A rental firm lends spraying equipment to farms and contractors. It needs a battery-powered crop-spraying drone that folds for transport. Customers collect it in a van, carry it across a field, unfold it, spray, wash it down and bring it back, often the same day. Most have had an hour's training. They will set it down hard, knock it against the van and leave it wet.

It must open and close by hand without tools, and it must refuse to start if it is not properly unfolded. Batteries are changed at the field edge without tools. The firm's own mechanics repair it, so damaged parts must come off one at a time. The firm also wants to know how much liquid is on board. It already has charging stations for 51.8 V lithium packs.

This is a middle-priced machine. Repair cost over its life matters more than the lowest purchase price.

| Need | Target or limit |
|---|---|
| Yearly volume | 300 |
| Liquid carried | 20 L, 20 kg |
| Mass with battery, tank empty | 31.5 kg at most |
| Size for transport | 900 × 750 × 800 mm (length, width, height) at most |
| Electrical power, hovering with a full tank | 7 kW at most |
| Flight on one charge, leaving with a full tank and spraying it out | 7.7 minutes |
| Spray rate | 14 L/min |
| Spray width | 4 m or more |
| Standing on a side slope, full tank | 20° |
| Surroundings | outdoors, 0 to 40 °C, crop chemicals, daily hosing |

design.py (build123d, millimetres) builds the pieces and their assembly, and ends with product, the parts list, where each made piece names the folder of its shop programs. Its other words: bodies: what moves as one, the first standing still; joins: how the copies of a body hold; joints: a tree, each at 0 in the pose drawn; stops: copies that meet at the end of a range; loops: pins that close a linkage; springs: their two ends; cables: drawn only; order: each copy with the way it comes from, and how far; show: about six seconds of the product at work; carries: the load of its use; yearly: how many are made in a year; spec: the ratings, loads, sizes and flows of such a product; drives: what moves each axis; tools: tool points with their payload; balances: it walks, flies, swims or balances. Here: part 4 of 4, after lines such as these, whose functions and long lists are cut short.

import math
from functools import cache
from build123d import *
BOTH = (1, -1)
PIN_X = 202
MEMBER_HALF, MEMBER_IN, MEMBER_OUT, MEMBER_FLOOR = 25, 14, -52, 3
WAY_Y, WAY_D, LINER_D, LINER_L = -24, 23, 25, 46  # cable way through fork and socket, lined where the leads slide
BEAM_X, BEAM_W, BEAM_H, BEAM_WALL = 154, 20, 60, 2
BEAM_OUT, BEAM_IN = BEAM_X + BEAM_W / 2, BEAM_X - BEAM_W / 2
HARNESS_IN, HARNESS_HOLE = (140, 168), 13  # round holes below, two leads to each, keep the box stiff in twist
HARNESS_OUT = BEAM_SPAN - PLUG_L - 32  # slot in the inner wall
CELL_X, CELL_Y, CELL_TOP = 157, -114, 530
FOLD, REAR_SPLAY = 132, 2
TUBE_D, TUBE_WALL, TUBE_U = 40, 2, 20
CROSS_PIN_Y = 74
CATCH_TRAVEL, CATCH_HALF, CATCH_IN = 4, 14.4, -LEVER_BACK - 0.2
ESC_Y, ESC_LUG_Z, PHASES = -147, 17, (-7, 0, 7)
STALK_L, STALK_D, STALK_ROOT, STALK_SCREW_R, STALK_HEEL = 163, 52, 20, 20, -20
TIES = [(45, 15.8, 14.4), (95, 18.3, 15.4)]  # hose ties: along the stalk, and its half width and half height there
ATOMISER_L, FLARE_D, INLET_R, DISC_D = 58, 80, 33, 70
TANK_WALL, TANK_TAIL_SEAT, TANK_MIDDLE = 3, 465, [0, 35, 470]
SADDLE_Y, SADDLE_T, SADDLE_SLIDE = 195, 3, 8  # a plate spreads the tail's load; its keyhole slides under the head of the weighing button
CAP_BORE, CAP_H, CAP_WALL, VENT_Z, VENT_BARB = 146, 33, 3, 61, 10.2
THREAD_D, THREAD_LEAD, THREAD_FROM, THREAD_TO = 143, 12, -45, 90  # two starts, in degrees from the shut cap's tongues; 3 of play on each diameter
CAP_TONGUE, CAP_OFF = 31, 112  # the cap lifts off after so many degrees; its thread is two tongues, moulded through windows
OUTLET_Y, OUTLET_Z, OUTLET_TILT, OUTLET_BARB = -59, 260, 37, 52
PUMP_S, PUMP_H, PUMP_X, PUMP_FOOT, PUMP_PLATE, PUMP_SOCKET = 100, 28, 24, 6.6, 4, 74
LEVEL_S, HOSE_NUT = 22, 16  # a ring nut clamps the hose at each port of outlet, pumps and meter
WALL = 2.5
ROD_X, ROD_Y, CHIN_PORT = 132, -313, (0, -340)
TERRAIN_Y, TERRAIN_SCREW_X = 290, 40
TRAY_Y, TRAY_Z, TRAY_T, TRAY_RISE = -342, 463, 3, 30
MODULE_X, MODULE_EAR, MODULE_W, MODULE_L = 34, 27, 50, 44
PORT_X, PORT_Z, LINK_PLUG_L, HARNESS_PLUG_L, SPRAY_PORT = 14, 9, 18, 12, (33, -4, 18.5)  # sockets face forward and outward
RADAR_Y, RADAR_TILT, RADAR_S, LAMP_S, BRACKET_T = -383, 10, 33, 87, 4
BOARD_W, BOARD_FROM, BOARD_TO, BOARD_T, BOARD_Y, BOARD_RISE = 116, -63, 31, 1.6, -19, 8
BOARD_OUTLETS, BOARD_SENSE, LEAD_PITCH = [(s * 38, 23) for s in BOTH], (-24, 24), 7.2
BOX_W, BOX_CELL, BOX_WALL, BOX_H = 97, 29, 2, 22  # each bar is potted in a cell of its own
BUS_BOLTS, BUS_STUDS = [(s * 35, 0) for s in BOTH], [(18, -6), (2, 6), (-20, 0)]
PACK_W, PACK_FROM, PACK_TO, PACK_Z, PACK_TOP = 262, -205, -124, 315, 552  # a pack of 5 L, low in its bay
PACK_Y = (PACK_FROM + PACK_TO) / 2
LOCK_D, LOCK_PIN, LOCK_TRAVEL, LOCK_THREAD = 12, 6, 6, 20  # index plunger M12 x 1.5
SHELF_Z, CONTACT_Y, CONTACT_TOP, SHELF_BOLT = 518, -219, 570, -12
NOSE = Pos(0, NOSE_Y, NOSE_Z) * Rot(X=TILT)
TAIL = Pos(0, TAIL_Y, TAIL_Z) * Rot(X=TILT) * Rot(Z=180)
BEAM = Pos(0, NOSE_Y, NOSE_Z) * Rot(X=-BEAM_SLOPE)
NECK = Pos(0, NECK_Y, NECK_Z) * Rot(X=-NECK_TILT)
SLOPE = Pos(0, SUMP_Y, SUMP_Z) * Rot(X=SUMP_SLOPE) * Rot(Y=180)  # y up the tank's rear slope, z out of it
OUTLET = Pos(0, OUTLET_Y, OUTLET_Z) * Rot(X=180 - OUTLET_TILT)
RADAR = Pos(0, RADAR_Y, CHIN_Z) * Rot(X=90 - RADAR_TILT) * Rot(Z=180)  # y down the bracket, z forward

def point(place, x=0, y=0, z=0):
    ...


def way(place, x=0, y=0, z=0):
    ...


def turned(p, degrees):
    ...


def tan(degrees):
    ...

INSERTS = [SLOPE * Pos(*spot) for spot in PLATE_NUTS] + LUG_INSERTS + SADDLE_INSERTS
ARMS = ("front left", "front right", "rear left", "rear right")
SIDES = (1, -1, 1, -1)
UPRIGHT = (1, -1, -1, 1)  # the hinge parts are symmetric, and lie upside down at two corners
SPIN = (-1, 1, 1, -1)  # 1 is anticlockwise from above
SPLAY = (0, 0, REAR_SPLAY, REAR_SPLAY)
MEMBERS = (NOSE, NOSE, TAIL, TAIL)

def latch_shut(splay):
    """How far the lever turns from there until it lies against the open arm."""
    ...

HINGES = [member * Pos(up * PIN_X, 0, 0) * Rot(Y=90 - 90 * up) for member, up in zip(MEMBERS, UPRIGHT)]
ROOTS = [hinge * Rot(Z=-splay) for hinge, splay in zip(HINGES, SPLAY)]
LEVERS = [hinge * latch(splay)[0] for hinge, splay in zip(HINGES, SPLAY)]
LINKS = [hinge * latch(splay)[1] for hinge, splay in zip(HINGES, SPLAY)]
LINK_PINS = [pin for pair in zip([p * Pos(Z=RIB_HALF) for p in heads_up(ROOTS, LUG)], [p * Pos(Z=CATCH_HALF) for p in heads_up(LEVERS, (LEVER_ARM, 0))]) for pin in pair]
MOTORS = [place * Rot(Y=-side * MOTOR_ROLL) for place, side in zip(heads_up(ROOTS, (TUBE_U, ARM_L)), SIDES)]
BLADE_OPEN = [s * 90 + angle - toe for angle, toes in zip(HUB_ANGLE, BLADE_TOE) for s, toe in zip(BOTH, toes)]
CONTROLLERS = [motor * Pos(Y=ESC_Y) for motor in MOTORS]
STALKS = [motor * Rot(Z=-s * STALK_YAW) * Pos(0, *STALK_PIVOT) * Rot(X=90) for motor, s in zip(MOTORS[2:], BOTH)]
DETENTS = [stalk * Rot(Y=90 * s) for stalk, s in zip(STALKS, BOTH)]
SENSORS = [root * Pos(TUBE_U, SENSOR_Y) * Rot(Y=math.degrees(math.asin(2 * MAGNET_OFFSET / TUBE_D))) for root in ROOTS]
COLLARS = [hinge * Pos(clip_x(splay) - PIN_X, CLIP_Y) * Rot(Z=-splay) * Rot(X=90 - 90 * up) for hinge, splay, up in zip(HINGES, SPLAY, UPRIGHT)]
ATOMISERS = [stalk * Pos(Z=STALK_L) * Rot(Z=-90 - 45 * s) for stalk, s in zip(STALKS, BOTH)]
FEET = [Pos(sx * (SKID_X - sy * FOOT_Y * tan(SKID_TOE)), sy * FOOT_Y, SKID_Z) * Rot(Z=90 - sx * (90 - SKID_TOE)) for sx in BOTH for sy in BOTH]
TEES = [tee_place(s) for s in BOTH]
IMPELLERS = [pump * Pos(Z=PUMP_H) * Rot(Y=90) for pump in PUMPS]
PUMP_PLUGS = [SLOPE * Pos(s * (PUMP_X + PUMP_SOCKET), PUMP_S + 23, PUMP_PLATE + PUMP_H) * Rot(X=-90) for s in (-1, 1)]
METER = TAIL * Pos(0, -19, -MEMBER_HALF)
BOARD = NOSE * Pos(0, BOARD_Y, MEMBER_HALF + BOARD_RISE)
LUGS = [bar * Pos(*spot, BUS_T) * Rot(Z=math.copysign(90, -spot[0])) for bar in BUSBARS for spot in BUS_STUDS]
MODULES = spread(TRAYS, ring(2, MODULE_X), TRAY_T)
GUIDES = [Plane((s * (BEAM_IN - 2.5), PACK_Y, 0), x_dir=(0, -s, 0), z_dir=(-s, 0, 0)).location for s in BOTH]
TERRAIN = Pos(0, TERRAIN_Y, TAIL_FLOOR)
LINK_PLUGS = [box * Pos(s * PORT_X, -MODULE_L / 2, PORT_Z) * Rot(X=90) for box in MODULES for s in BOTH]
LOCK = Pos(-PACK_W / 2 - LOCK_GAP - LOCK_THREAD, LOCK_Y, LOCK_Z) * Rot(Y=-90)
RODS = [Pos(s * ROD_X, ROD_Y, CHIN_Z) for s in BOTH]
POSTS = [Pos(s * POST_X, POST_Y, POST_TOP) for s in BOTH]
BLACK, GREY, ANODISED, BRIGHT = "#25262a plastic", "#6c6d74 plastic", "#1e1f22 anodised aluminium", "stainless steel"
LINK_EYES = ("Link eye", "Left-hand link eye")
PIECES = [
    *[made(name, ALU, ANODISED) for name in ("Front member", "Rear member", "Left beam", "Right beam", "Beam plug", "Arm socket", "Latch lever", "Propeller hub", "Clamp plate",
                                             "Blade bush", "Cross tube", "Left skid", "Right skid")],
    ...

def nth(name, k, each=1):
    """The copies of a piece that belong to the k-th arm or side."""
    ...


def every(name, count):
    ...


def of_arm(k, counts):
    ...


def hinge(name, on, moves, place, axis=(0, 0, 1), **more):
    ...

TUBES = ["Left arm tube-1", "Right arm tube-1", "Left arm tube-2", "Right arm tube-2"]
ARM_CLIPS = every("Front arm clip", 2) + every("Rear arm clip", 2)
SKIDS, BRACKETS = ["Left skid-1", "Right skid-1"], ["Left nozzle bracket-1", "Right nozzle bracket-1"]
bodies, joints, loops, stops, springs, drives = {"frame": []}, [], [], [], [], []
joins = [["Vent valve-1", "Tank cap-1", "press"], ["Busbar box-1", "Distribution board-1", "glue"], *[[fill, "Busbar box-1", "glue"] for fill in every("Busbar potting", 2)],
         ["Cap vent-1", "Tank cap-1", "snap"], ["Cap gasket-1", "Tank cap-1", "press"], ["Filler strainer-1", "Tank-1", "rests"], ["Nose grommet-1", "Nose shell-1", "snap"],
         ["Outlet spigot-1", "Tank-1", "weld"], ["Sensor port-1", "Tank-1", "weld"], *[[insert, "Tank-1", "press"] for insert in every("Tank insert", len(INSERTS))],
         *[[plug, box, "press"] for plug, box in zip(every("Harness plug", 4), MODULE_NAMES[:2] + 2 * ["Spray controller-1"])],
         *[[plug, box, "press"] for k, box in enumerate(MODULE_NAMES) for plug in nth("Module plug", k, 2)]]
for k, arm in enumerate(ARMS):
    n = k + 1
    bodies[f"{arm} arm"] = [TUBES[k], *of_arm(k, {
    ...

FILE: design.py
bodies.update({"pack": ["Battery-1"], "lock pin": ["Lock pin-1"], "cap": ["Tank cap-1", "Cap gasket-1", "Cap vent-1", "Vent valve-1"]})
joints.append({**hinge("filler cap", "frame", "cap", NECK, range=[0, CAP_OFF], pitch=THREAD_LEAD, comes_out=True, holds_by=["Cap gasket-1", "Tank-1"]), "type": "screw"})
joints.append({**hinge("pack lock", "frame", "lock pin", LOCK, range=[0, LOCK_TRAVEL], holds_by=["Battery lock-1", "Lock pin-1"]), "type": "slide"})
joints.append({"name": "pack change", "type": "slide", "on": "frame", "moves": "pack", "at": [0, PACK_Y, PACK_Z], "axis": [0, 0, 1], "range": [0, 240], "comes_out": True, "holds_by": "hand",
               "after": {"pack lock": LOCK_TRAVEL, **{f"{arm} fold": FOLD for arm in ARMS[:2]}}})
stops.append({"joint": "pack change", "at": 0, "between": ["Battery-1", "Battery cradle-1"]})
for k, side in enumerate(("left", "right")):
    n = k + 1
    bodies[f"{side} stalk"] = of_arm(k, {"Nozzle stalk": 1, "Atomiser motor": 1, "Atomiser screw, thread lock": 4, "Detent shaft": 1, "Stalk washer": 1, "Stalk nut": 1,
                                         "Upper hose tie": 1, "Lower hose tie": 1})
    bodies[f"{side} disc"] = of_arm(k, {"Atomiser shaft": 1, "Spray disc": 1, "Disc screw, thread lock": 1})
    bodies[f"{side} impeller"] = nth("Pump impeller", k)
    joints += [hinge(f"{side} nozzle", f"rear {side} arm", f"{side} stalk", STALKS[k], (1, 0, 0), range=[0, 90], after={f"rear {side} fold": FOLD - REAR_SPLAY},
                     holds_by=[f"Stalk detent-{n}", f"Detent shaft-{n}"]),
               hinge(f"{side} atomiser", f"{side} stalk", f"{side} disc", ATOMISERS[k] * Pos(Z=30)), hinge(f"{side} pump", "frame", f"{side} impeller", IMPELLERS[k])]
    drives += [{"joint": f"{side} atomiser", "by": [f"Atomiser motor-{n}", f"Atomiser shaft-{n}"], "rated": 0.28, "peak": 0.5, "speed": 60000},
               {"joint": f"{side} pump", "by": [f"Pump-{n}", f"Pump impeller-{n}"], "rated": 0.09, "peak": 0.25, "speed": 18000}]
    joins += [[f"Cord grip-{n}", "Tail shell-1", "glue"], *[[liner, f"{side.title()} beam-1", "snap"] for liner in nth("Bottom grommet", k, 2) + nth("Side grommet", k)]]
    joins += [[f"Tee {half}-{n}", tube, "clamp"] for half in ("cap", "body") for tube in (SKIDS[k], "Cross tube-1")]
    joins += [[nut, f"{side.title()} beam-1", "press"] for nut in nth("Clinch nut", k, 6)] + [[f"{name} hose tie-{n}", f"Nozzle stalk-{n}", "tie"] for name in ("Upper", "Lower")]
    joins += [[f"Stalk detent-{n}", BRACKETS[k], "press"], [f"Pump plug-{n}", f"Pump-{n}", "press"], [f"Bolt cap-{n}", f"Busbar screw, thread lock-{n}", "press"]]


# ---------------------------------------------------------------- harness and hoses
def lead(d, finish, *corners, bend=3.4):
    """A cable through corners (body, point), each rounded to a radius of so many diameters."""
    runs = [b[1] - a[1] for a, b in zip(corners, corners[1:])]
    reach = [0] + [bend * d * tan(a.get_angle(b) / 2) for a, b in zip(runs, runs[1:])] + [0]
    room = [min(1, 0.98 * run.length / (a + b or 1)) for run, a, b in zip(runs, reach, reach[1:])]
    reach = [r * min(room[max(i - 1, 0):i + 1]) for i, r in enumerate(reach)]
    through = []
    for (body, start), (next_body, _), run, a, b in zip(corners, corners[1:], runs, reach, reach[1:]):
        along = run.normalized()
        ends = [[body, start + along * a, along], [next_body, start + run - along * b, along]]
        through += ends if run.length - a - b > 2 else ends[:1] if b else ends[1:]
    return {"d": d, "finish": finish, "through": through}


def via(place, *spots, body="frame"):
    return [(body, point(place, *spot)) for spot in spots]


def on_side(side, *spots):
    return [("frame", Vector(side * x, y, z)) for x, y, z in spots]


def into_arm(k, lane, bay):
    """From the end member's bay, round the knuckle and into the tube; lane is the cable's place in the bore, bay the x at which it turns toward the fork."""
    out, z = lane[0], lane[1] * UPRIGHT[k]
    return via(HINGES[k], (bay - PIN_X, WAY_Y - out, z)) + via(ROOTS[k], (TUBE_U + 5 + out, WAY_Y - out, z), (TUBE_U + 5 + out, 46, z), (TUBE_U + lane[2], CROSS_PIN_Y, z), body=f"{ARMS[k]} arm")


def trunk(side, lane):
    """Down through the front member's window, in pairs into the beam from below, and out of its inner wall."""
    x, h, z = ((-2.8, -3, -8.5), (2.8, -3, -2.8), (-3.1, 3, 8.5), (2.1, 3, 3.2))[lane]
    window, entry = side * (102 + 6 * lane), HARNESS_IN[lane < 2]
    return (via(NOSE, (window, -18, MEMBER_HALF - 5), (window, -18, -MEMBER_HALF)) + on_side(side, (116 + 4 * lane, -250, 424 + h), (BEAM_X + x, -212, 424 + h))
            + via(BEAM, (side * (BEAM_X + x), entry, -52 + h), (side * (BEAM_X + x), entry, z), (side * BEAM_X, HARNESS_OUT - 24, z),
                  *[(side * (BEAM_IN - 6.5), HARNESS_OUT + s, z - drop) for s, drop in ((8, 0), (34, 48), (80, 52))]))


def to_arm(k, number, lane):
    """With a service loop: unfolding pushes 55 mm of lead back through the fork's liner. In front a bight rolls 28 mm along the bay; at the rear a loop hangs under the window and sinks as far."""
    out = UPRIGHT[k]
    if k > 1:
        x, z = (111, 118, 114)[number], (-62, -56, -50)[number]
        return trunk(SIDES[k], number) + via(TAIL, (out * x, WAY_Y - lane[0], z)) + into_arm(k, lane, x)
    bight = [[(128, -9, 48), (128, -44, 38), (88, -44, 36)], [(128, -9, 41), (128, -44, 30), (88, -43, 21)], [(94, -1, 34), (124, -1, 30), (124, -37, 22), (92, -37, 22)]][number]
    return via(NOSE, *[(out * x, y, z) for x, y, z in bight]) + into_arm(k, lane, bight[-1][0])


def from_hub(side, port):
    """From the plug of the lower module on that side, over the front member's wall."""
    x, y = 90 + 4.5 * port, TRAY_Y + 12 - 4.8 * port
    return on_side(side, (MODULE_X + MODULE_W / 2 + HARNESS_PLUG_L, y, TRAY_Z + 12), (x, y, TRAY_Z + 12), (x, -318, 534), (x, -284, 537))


def from_tail(side, port):
    """From a plug of the spray controller, out through the tail shell's notch."""
    x, y, z = 66 + 6.5 * port, TERRAIN_Y - 16 + 3.5 * port, 383 - 4 * (port % 2)
    return on_side(side, (SPRAY_PORT[0] + HARNESS_PLUG_L, y, z), (x, y, z), (x, 250, z))


def from_plug(number):
    return via(LINK_PLUGS[number], (0, 0, LINK_PLUG_L), (0, 0, LINK_PLUG_L + 15))


def from_board(spot):
    return via(BOARD, (*spot, BOARD_T), (*spot, 26))


# Supply rails
#   51.8 V, 145 A in hover with a full tank, 75 A with an empty one, 360 A for seconds: pack (own switch and fuse) - socket (300 A, 500 A for 10 s) - two 25 mm2 silicone cores - potted busbars
#   51.8 V, 36 A, 90 A for seconds: busbars - a pair of 6 mm2 silicone cores to the plug under each speed controller
#   51.8 V, 16 A, 30 A while the discs run up: soldered board outlet J5 (fuse 30 A) - 2 x 2.5 mm2 in the left beam - spray controller
#   51.8 V, 1.5 A: soldered board outlet J6 (fuse 3 A) - power module, which gives 12 V, 6 A to the CAN leads
# Drivers and inputs
#   lift motors: three phases from the speed controller on the same arm, which is commanded through its CAN lead; no brakes or encoders
#   pumps and atomisers: a three-core lead each from the spray controller
#   flow meter, level sensor, terrain radar and rear weighing module: inputs of the spray controller, which has a CAN lead in the right beam
#   front radar, side weighing modules and pack voltage (J7): power module and flight controller; camera bar: video link
#   arm sensors: switch input of the speed controller on the same arm
#   navigation lamps: 12 V through the front speed controllers; antennas: coax to the positioning module and the receiver
#   stop: the motor cut is on the remote control, and arming is blocked until each arm sensor sees its lever shut
DARK, HOSE = "black rubber", "#dfe6ea plastic"
HOSE_D, SENSOR_D = 12, 3
CORE_LANES, SIGNAL_LANE, ATOMISER_LANE, HOSE_LANE = [(-2, 7.5, -6), (-2, -7.5, -6)], (-7.5, 2.5, -10), (-7.5, -2.3, -10), (5, 0, 10)
cables = []
for k, arm in enumerate(ARMS):
    side, body, motor, rear = SIDES[k], f"{arm} arm", MOTORS[k], k > 1
    for pole in range(2):
        stud = 1 + ((side < 0) != pole)
        clear = BOX_W / 2 - abs(BUS_STUDS[stud][0]) + 14
        start = via(LUGS[3 * pole + stud], *[(2.8 - 5.6 * rear, y, 3.8) for y in (24, clear)]) + via(NOSE, (side * (102 + 6 * pole), -20, 46)) * rear
        cables.append(lead(5.5, DARK, *start, *to_arm(k, pole, CORE_LANES[pole]), *via(CONTROLLERS[k], *[(8 * pole - 4, y, 12) for y in (-50, -10)], body=body)))
    cables.append(lead(4, DARK, *from_hub(side, 1 + 3 * rear), *to_arm(k, 2, SIGNAL_LANE), *via(CONTROLLERS[k], (0, -50, 15.5), (0, -10, 15.5), body=body)))
    cables += [lead(4.5, DARK, *via(motor, (x, ESC_Y + 68, 34), (x, -46, 34), (x, -40, 40.5), body=body)) for x in PHASES]
    cables.append(lead(2, DARK, *via(SENSORS[k], (16, 7, 0), (16, 30, 0), body=body), *via(CONTROLLERS[k], *[(4 * UPRIGHT[k], y, 16) for y in (-40, -10)], body=body)))
    if not rear:
        cables.append(lead(SENSOR_D, DARK, *via(motor, (0, ESC_Y + 14, 20), (0, ESC_Y + 24, 8), (0, 45, 8), (0, 45, -34), (0, 30, -34), body=body)))
for k, (name, side) in enumerate(zip(("left", "right"), BOTH)):
    arm, stalk, motor, out, x = f"rear {name} arm", f"{name} stalk", MOTORS[k + 2], -side, -side * PUMP_X
    port, battery = PUMP_PLATE + PUMP_H, via(LUGS[3 * k], (0, 27, 4.8), (0, 68, 4.8))
    cables += [
        lead(HOSE_D, HOSE, *via(OUTLET, (-x, -14, OUTLET_BARB), (-x, -98, OUTLET_BARB)), *via(SLOPE, (x, PUMP_S - 42, port)), bend=6.5),
        lead(HOSE_D, HOSE, *via(SLOPE, (x, PUMP_S + 42, port), (x, PUMP_S + 81, port)), *via(METER, (x, 32, -20))),
        lead(HOSE_D, HOSE, *via(METER, (x, 0, -41), (x, 0, -80), (out * 99, -10, -80)), *into_arm(k + 2, HOSE_LANE, 99),  # this loop sinks 33 mm as the arm unfolds
             *via(motor, (0, ESC_Y, -9), (3 * out, -60, 9.5), (3 * out, 47, 9.5), (3 * out, 47, -56), body=arm),
             *via(STALKS[k], (19 * out, -19, -16), *[(out * (w + 1), -h - 1, z) for z, w, h in TIES], body=stalk), *via(ATOMISERS[k], (INLET_R, 0, 0), (INLET_R, 0, ATOMISER_L - 20), body=stalk)),
        lead(4.5, DARK, *from_tail(side, 5), *via(TAIL, (out * 112, -36, -40), (out * 124, -36, -76), (out * 104, -16.5, -76)), *into_arm(k + 2, ATOMISER_LANE, 104),
             *via(motor, (-11 * out, ESC_Y, 0), (-6.5 * out, -60, 7), (-6.5 * out, 44, 7), (-6.5 * out, 44, -52), body=arm),
             *via(STALKS[k], (0, 4, STALK_HEEL - 14), (0, 4, STALK_HEEL + 2), (0, 6.7, -8), (0, 6.7, 8), (0, 0, 60), (0, 0, STALK_L), body=stalk)),
        lead(6, DARK, *from_tail(side, 4), *on_side(side, (80, 232, 376), (84, 200, 336)), *via(PUMP_PLUGS[k], (0, 0, LINK_PLUG_L + 12), (0, 0, LINK_PLUG_L))),
        lead(10, DARK, *battery, *on_side(side, (87, CONTACT_Y, SHELF_Z + 23), (44, CONTACT_Y, SHELF_Z + 12))),
        lead(SENSOR_D, DARK, *from_hub(side, 5), *on_side(side, (150, -232, 541), (BEAM_X, -200, 531), (BEAM_X, CELL_Y - 29, 521))),
        lead(2.5, DARK, *via(POSTS[k], (0, 0, -10), (0, 0, -24)), *on_side(side, (108, -316, 550), (84, -348, 538)), *via(MODULES[2], (8 * side, 0, 36), (8 * side, 0, 17))),
        lead(2.5, DARK, *via(RODS[k], (0, 0, 10), (0, 0, 30)), *on_side(side, (124, -358, 504), (76, -356, 530)), *via(MODULES[3], (8 * side, -14, 31), (8 * side, -14, 16))),
        lead(6 - k, DARK, *(from_hub(side, 3) if k else from_board(BOARD_OUTLETS[0]) + via(NOSE, (116, -18, 52))), *trunk(side, 3), *on_side(side, (130, 214, 366)), *from_tail(side, 6)[::-1]),
        lead(4, DARK, *from_plug(4 * k + 1), *from_plug(4 * k + 2)[::-1]),
        lead(4, DARK, *via(RADAR, *[(0, (RADAR_S, LAMP_S - 6)[k], z) for z in (0, -30)]),
             *on_side(1, *[(0, CHIN_PORT[1] - 2.5 * side, z) for z in (436, 488 + 33 * k)], (0, -397, 488 + 33 * k)), *from_plug(4 * k + 3)[::-1])]
cables += [
    lead(5, DARK, *from_board(BOARD_OUTLETS[1]), *via(NOSE, (-84, -10, 56)), *from_hub(-1, 0)[::-1]),
    lead(SENSOR_D, DARK, *from_board(BOARD_SENSE), *via(NOSE, (84, -24, 58)), *from_hub(1, 0)[::-1]),
    lead(4, DARK, *from_plug(0), *from_plug(4)[::-1]),
    lead(1.2, BRIGHT, *via(NECK, (0, -CAP_BORE / 2 - 3.4, 22), (0, -92, 26), body="cap"), *via(NECK, (36, -96, 30), (44, -104, 16), (0, -100, 16), (-22, -88, 14), (-22, -88, 5)), bend=12),  # the cap's tether
    lead(SENSOR_D, DARK, *from_tail(-1, 0), *via(METER, (64, -13, -8), (39, -13, -8))),
    lead(2, DARK, *from_tail(1, 0), *on_side(1, (62, 240, 350), (56, 228, 300), (40, 160, 246), (12, 84, 232)), *via(SLOPE, (0, LEVEL_S, 14)), bend=50),
    lead(SENSOR_D, DARK, *from_tail(1, 2), *via(TAIL, (-80, -31, -30), (-76, -31, 30), (-46, -29, 32), (-40, -24, 32))),
    lead(4, DARK, *via(TERRAIN, (0, 0, 0), (0, 0, WALL)))]


# ---------------------------------------------------------------- order of assembly
def put(names, place, direction, travel=40):
    return {"put": [names] if isinstance(names, str) else names, "from": way(place, *direction), "travel": travel}


def aside(name, first, *steps):
    return {"group": name, "steps": [{"put": first}, *steps]}


X, Y, Z, MINUS_X, MINUS_Y, MINUS_Z, LEVEL = (1, 0, 0), (0, 1, 0), (0, 0, 1), (-1, 0, 0), (0, -1, 0), (0, 0, -1), Location()


def through_beams(name, each):
    return [step for k, s in enumerate(BOTH) for step in (put(nth(f"{name} bolt", k, each), LEVEL, (s, 0, 0)), put(nth(f"{name} nut", k, each), LEVEL, (-s, 0, 0), 22))]


def arm_steps(k):
    n, root, motor, lever, link, top = k + 1, ROOTS[k], MOTORS[k], LEVERS[k], LINKS[k], MEMBERS[k]
    lug_pin, lever_pin = [(put(nth("Link pin", i), top, Z), put(nth("Pin clip", i), LINK_PINS[i], MINUS_X, 10)) for i in (2 * k, 2 * k + 1)]
    nozzle = nozzle_steps(k - 2) if k > 1 else []
    return [
        *nozzle[:1],
        aside(f"arm {n}", nth("Arm socket", k), put(f"Fold bush-{2 * n - 1}", root, Z), put(f"Fold bush-{2 * n}", root, MINUS_Z), put(TUBES[k], root, Y, 70),
              put(nth("Arm sensor", k), root, Y, 470), put(nth("Arm collar", k), root, Y, 450), put(nth("Collar screw", k), COLLARS[k], Z),
              put(nth("Tube pin", k), root, Z, 55), put(nth("Socket screw, thread lock", k, 2), root, Z),
              put(f"Motor base-{2 * n - 1}", motor, Z), put(f"Motor base-{2 * n}", motor, MINUS_Z),
              put(of_arm(k, {"Motor stator": 1, "Motor winding": 1, "Motor rotor": 1, "Motor bearing outer ring": 2, "Motor bearing inner ring": 2}), motor, Z),
              *[put(nth(name, k, 4), motor, MINUS_Z, 80) for name in ("Motor spacer", "Motor washer", "Motor bolt, lock patch")],
              put(f"Navigation lamp-{n}" if k < 2 else BRACKETS[k - 2], motor, MINUS_Z), put(nth("Flange screw", k, 4), motor, MINUS_Z, 90),
              put(nth("Motor guard", k), motor, MINUS_Z, 150), put(nth("Cross bolt", k), motor, X, 100), put(nth("Cross nut", k), motor, MINUS_X),
              put(nth("Controller plug", k), motor, Z), put(of_arm(k, {"Speed controller": 1, "Controller lens": 1}), motor, Z),
              put(nth("Controller clamp", k), motor, MINUS_Z), put(nth("Controller screw", k, 4), motor, Z, 50), *nozzle[1:]),
        put(f"@arm {n}", HINGES[k], X, 70), put(nth("Fold pin", k), top, Z, 70), put(nth("Fold nut", k), top, MINUS_Z, 20),
        aside(f"eye {n}", nth(LINK_EYES[0], k), put(nth("Jam nut", k), link, X, 20)), aside(f"left-hand eye {n}", nth(LINK_EYES[1], k), put(nth("Left-hand jam nut", k), link, MINUS_X, 20)),
        aside(f"link {n}", nth("Link sleeve", k), put(f"@eye {n}", link, MINUS_X, 20), put(f"@left-hand eye {n}", link, X, 20)),
        aside(f"pad {n}", nth("Lever pad", k), put(nth("Lever magnet", k), lever, MINUS_Y, 25)),
        aside(f"lever {n}", nth("Latch lever", k), put(f"@pad {n}", lever, Y, 15), put(nth("Catch spring", k), lever, MINUS_Y, 15),
              {"put": nth("Safety catch", k), "turn": {"at": point(lever, 73, 0.15), "axis": way(lever, z=-1), "angle": 15}, "path": [way(lever, *turned((14, 0), -15)), way(lever, y=-30)]},
              put(f"@link {n}", lever, Y, 20), *lever_pin),
        put(f"@lever {n}", HINGES[k], X, 30), put(nth("Lever pin", k), top, Z, 65), put(nth("Lever nut", k), top, MINUS_Z, 15), *lug_pin]


def nozzle_steps(k):
    n, stalk = k + 1, STALKS[k]
    return [aside(f"nozzle {n}", nth("Nozzle stalk", k), put([f"Atomiser motor-{n}", f"Atomiser shaft-{n}"], stalk, Z), put(nth("Atomiser screw, thread lock", k, 4), stalk, MINUS_Z, 20),
                  put(nth("Spray disc", k), stalk, Z), put(nth("Disc screw, thread lock", k), stalk, Z),
                  {"put": [f"Upper hose tie-{n}", f"Lower hose tie-{n}"], "in_place": "tied"}),
            put(f"@nozzle {n}", stalk, MINUS_Y), put([f"Stalk detent-{n}", f"Detent shaft-{n}"], DETENTS[k], Z, 40),
            *[put(nth(name, k), DETENTS[k], MINUS_Z, 15) for name in ("Stalk washer", "Stalk nut")]]


def propeller_steps(k):
    washers, motor, blades = nth("Friction washer", k, 4), MOTORS[k], [f"blade {b + 1}" for b in (2 * k, 2 * k + 1)][::SPIN[k]]
    return [*[aside(name, bodies[name][:1], put(bodies[name][1], motor, Z)) for name in blades],  # the bushes come moulded in
            aside(f"hub {k + 1}", nth("Propeller hub", k), *[put(names, motor, Z, 60) for names in (nth("Blade sleeve", k, 2), washers[::2], *[f"@{name}" for name in blades], washers[1::2])]),
            {"put": [f"@hub {k + 1}"], "path": [way(motor, z=13), way(motor, UPRIGHT[k] * 160)]},
            *[put(names, motor, Z, 40) for names in (nth("Hub screw, thread lock", k, 4), nth("Wave washer", k, 2), nth("Clamp plate", k), nth("Root bolt, thread lock", k, 2))]]


order = [
    {"put": ["Front member-1"]}, put(nth("Plug dowel", 0, 4), NOSE, Y), put(nth("Beam plug", 0, 2), NOSE, Y), put(nth("Plug bolt, thread lock", 0, 4), NOSE, Y, 120),
    *[step for k, (name, s) in enumerate(zip(("Left beam", "Right beam"), BOTH))
      for step in (aside(name.lower(), [f"{name}-1"], put(nth("Clinch nut", k, 6), LEVEL, (-s, 0, 0), 22)), put(f"@{name.lower()}", BEAM, Y, 120))],
    aside("rear member", ["Rear member-1"], put(nth("Plug dowel", 1, 4), TAIL, Y), put(nth("Beam plug", 1, 2), TAIL, Y), put(nth("Plug bolt, thread lock", 1, 4), TAIL, Y, 120)),
    put("@rear member", BEAM, Y, 120), *through_beams("Beam", 5), *[put(nth("Way liner", k), HINGES[k], X, 90) for k in range(4)],
    *[put(nth("Side grommet", k), LEVEL, (-s, 0, 0), 22) for k, s in enumerate(BOTH)], put(every("Bottom grommet", 4), BEAM, MINUS_Z, 10),
    put("Battery cradle-1", LEVEL, MINUS_Z, 80), *through_beams("Cradle", 3),
    aside("lock", ["Battery lock-1", "Lock pin-1"], put("Plunger nut-1", LOCK, MINUS_Z)), put("@lock", LOCK, Z), put("Plunger nut-2", LOCK, MINUS_Z),
    *[step for k in range(2) for step in (put(nth("Battery guide", k), GUIDES[k], Z), put(nth("Guide screw", k, 2), GUIDES[k], MINUS_Z))],
    put(ARM_CLIPS[::2] + ["Left weighing module-1"], LEVEL, X), put(ARM_CLIPS[1::2] + ["Right weighing module-1"], LEVEL, MINUS_X),
    *[put(of_arm(k, {"Clip bolt, lock patch": 4, "Weighing bolt, thread lock": 2}), LEVEL, (s, 0, 0)) for k, s in enumerate(BOTH)],
    put(every("Leg socket", 4), NOSE, MINUS_Z), put(every("Leg screw, thread lock", 16), NOSE, MINUS_Z, 60), put(SKIDS, NOSE, MINUS_Z, 60),
    *[step for k in range(4) for step in (put(nth("Leg clamp bolt", k, 2), LEVEL, (SIDES[k], 0, 0), 30), put(nth("Leg clamp nut", k, 2), LEVEL, (-SIDES[k], 0, 0), 15),
                                          put(nth("Foot", k), LEVEL, MINUS_Z, 45), put(nth("Foot screw", k), FEET[k], X, 20), put(nth("Foot nut", k), FEET[k], MINUS_X, 15))],
    put("Tee body-1", TEES[0], MINUS_Z, 20), put("Cross tube-1", TEES[0], Z), put("Tee body-2", TEES[1], MINUS_Z, 20),
    *[step for k in range(2) for step in (put(nth("Tee cap", k), TEES[k], Z, 20), put(nth("Tee screw", k, 2), TEES[k], Z, 25))],
    put("Socket shelf-1", NOSE, Y), put(every("Shelf screw, thread lock", 2), NOSE, Y), put(["Battery socket-1", *every("Socket contacts", 2), *every("Socket guide", 2)], LEVEL, Z),
    put(every("Connector screw, thread lock", 2), LEVEL, Z),
    put(every("Board standoff", 4), NOSE, Z),
    aside("board", ["Distribution board-1"], put(every("Contact washer", 4), NOSE, Z), put(every("Busbar", 2), NOSE, Z), put(every("Busbar lock washer", 4), NOSE, MINUS_Z),
          put(every("Busbar screw, thread lock", 4), NOSE, MINUS_Z), put(every("Bolt cap", 2), NOSE, MINUS_Z), put("Busbar box-1", NOSE, Z)),
    put("@board", NOSE, Z), put(nth("Standoff screw, thread lock", 1, 4), NOSE, Z), put(every("Cable lug", 4) + every("Battery lug", 2), NOSE, Z),
    *[put(every(name, 6), NOSE, Z) for name in ("Terminal lock washer", "Terminal screw")], {"put": every("Busbar potting", 2), "in_place": "poured"},
    put("Flow meter-1", TAIL, MINUS_Z), put(nth("Meter screw, thread lock", 0, 2), TAIL, MINUS_Z), put("Rear weighing module-1", TAIL, Z), put(nth("Meter screw, thread lock", 1, 2), TAIL, Z),
    aside("nose", ["Nose shell-1"], put(["Nose grommet-1", *every("Rod antenna", 2)], LEVEL, MINUS_Z), put(nth("Antenna nut", 1, 2), LEVEL, Z),
          *[put(names, LEVEL, Z, 50) for names in ("Avionics tray-1", every("Tray screw", 4), ["Flight controller-1", "Power module-1"], nth("Module screw, thread lock", 0, 4))],
          *[{"put": names, "path": [out, [0, 0, 60]]} for names, out in ((["Harness plug-1"], [8, 0, 0]), (["Harness plug-2"], [-8, 0, 0]), (every("Module plug", 4), [0, -8, 0]))],
          *[put(names, LEVEL, Z, 50) for names in (every("Tray standoff", 4), "Upper tray-1", nth("Standoff screw, thread lock", 0, 4), ["Positioning module-1", "Radio receiver-1"],
                                                   nth("Module screw, thread lock", 1, 4))], put(nth("Module plug", 1, 4), LEVEL, MINUS_Y),
          put("Radar bracket-1", LEVEL, MINUS_Z), put(every("Bracket screw", 4), LEVEL, MINUS_Z), put("Front radar-1", LEVEL, MINUS_Y),
          put(["Camera bar-1", *every("Lamp lens", 2)], RADAR, Z), put(every("Radar screw, lock patch", 4), RADAR, MINUS_Z, 25)),
    put("@nose", LEVEL, MINUS_Z, 60), put(every("Shell screw, lock patch", 4), LEVEL, MINUS_Z),
    *[step for k in (2, 3, 0, 1) for step in arm_steps(k)],
    aside("nose cover", ["Nose cover-1"], put(every("Position antenna", 2), LEVEL, Z), put(nth("Antenna nut", 0, 2), LEVEL, MINUS_Z, 60)),
    put("@nose cover", LEVEL, Z, 100), put(nth("Cover screw", 0, 4) + nth("Cover fixing, lock patch", 0, 2), LEVEL, Z, 70),
    put("Tail cover-1", LEVEL, Z, 70), put(every("Cover fixing, lock patch", 6)[2:], LEVEL, Z),
    aside("tail", ["Tail shell-1"], put(every("Cord grip", 2), LEVEL, Z), put("Terrain radar-1", LEVEL, MINUS_Z),
          put("Spray controller-1", LEVEL, Z, 45), put(every("Tail screw, lock patch", 2), LEVEL, Z, 50), put("Harness plug-3", LEVEL, X, 8), put("Harness plug-4", LEVEL, MINUS_X, 8)),
    put("@tail", LEVEL, MINUS_Z), put(nth("Cover screw", 1, 4), LEVEL, Z, 80),
    aside("tank", ["Tank-1"], *[put(nth("Tank insert", k), place, Z) for k, place in enumerate(INSERTS)],
          *[put(f"{name}-1", OUTLET, Z, 45) for name in ("Outlet spigot", "Outlet gasket", "Tank outlet")],
          put("Sensor port-1", SLOPE, Z), put("Level sensor-1", SLOPE, Z), put("Tank saddle-1", LEVEL, MINUS_Z), put(every("Saddle screw, thread lock", 4), LEVEL, MINUS_Z),
          *[put(names, SLOPE, Z, 60) for names in ("Pump plate-1", every("Plate screw, thread lock", 4), ["Pump-1", "Pump impeller-1"], ["Pump-2", "Pump impeller-2"], every("Pump screw, thread lock", 4))],
          *[put(names, LEVEL, MINUS_Y) for names in (every("Tank lug", 2), every("Lug screw, thread lock", 4))]),
    {"put": ["@tank"], "path": [[0, SADDLE_SLIDE, 0], [0, 0, 400]]}, put(nth("Lug screw, thread lock", 2, 2), LEVEL, Z), put(every("Pump plug", 2), SLOPE, Y, 10),
    {**put("Battery-1", LEVEL, Z, 240), "aside": {"Lock pin-1": way(LOCK, z=LOCK_TRAVEL)}},
    put("Filler strainer-1", NECK, Z, 45), aside("cap", ["Tank cap-1"], put("Cap gasket-1", NECK, MINUS_Z), put("Cap vent-1", NECK, Z), put("Vent valve-1", NECK, MINUS_Z, 60)),
    {"put": ["@cap"], "path": [way(NECK, z=THREAD_LEAD * CAP_OFF / 360), way(NECK, z=40)], "lead": THREAD_LEAD, "at": point(NECK)},
    *[step for k in (2, 3, 0, 1) for step in propeller_steps(k)],
]

product = {
    "name": "Agricultural spraying drone, a folding quadcopter for 20 L",
    "yearly": 300,
    "pieces": {name: entry for piece in PIECES for name, entry in piece.items()},
    "bodies": bodies,
    "joins": joins,
    "joints": joints,
    "loops": loops,
    "stops": stops,
    "springs": springs,
    "drives": drives,
    "tools": [{"on": "Tank-1", "at": TANK_MIDDLE, "payload_kg": 20}],
    "carries": [{"on": ["Tank-1"], "newtons": 200}],
    "balances": True,
    "cables": cables,
    "order": order,
    "show": [
        {"move": {f"{arm} fold": FOLD for arm in ARMS[:2]}, "seconds": 1},
        {"move": {**{f"{arm} fold": FOLD - REAR_SPLAY for arm in ARMS[2:]}, **{f"{arm} safety": CATCH_TRAVEL for arm in ARMS}}, "seconds": 1},
        {"move": {f"{arm} latch": latch_shut(splay) for arm, splay in zip(ARMS, SPLAY)}, "seconds": 0.4},
        {"move": {**{f"{arm} safety": 0 for arm in ARMS}, "left nozzle": 90, "right nozzle": 90, **{f"blade fold {b + 1}": abs(angle) for b, angle in enumerate(BLADE_OPEN)}}, "seconds": 1.2},
        {"move": {drive["joint"]: 720 for drive in drives}, "seconds": 2.4, "steady": True},
    ],
    "spec": {"grams": 31500,
             "volts": 51.8, "watts": 7000, "run_hours": 0.128, "use": "outdoor", "celsius": [0, 40],
             "flows": [{"of": "water", "bar": 0.04, "in": TANK_MIDDLE, "out": point(OUTLET, s * PUMP_X, -16, OUTLET_BARB), "bore": 6} for s in BOTH]},
}
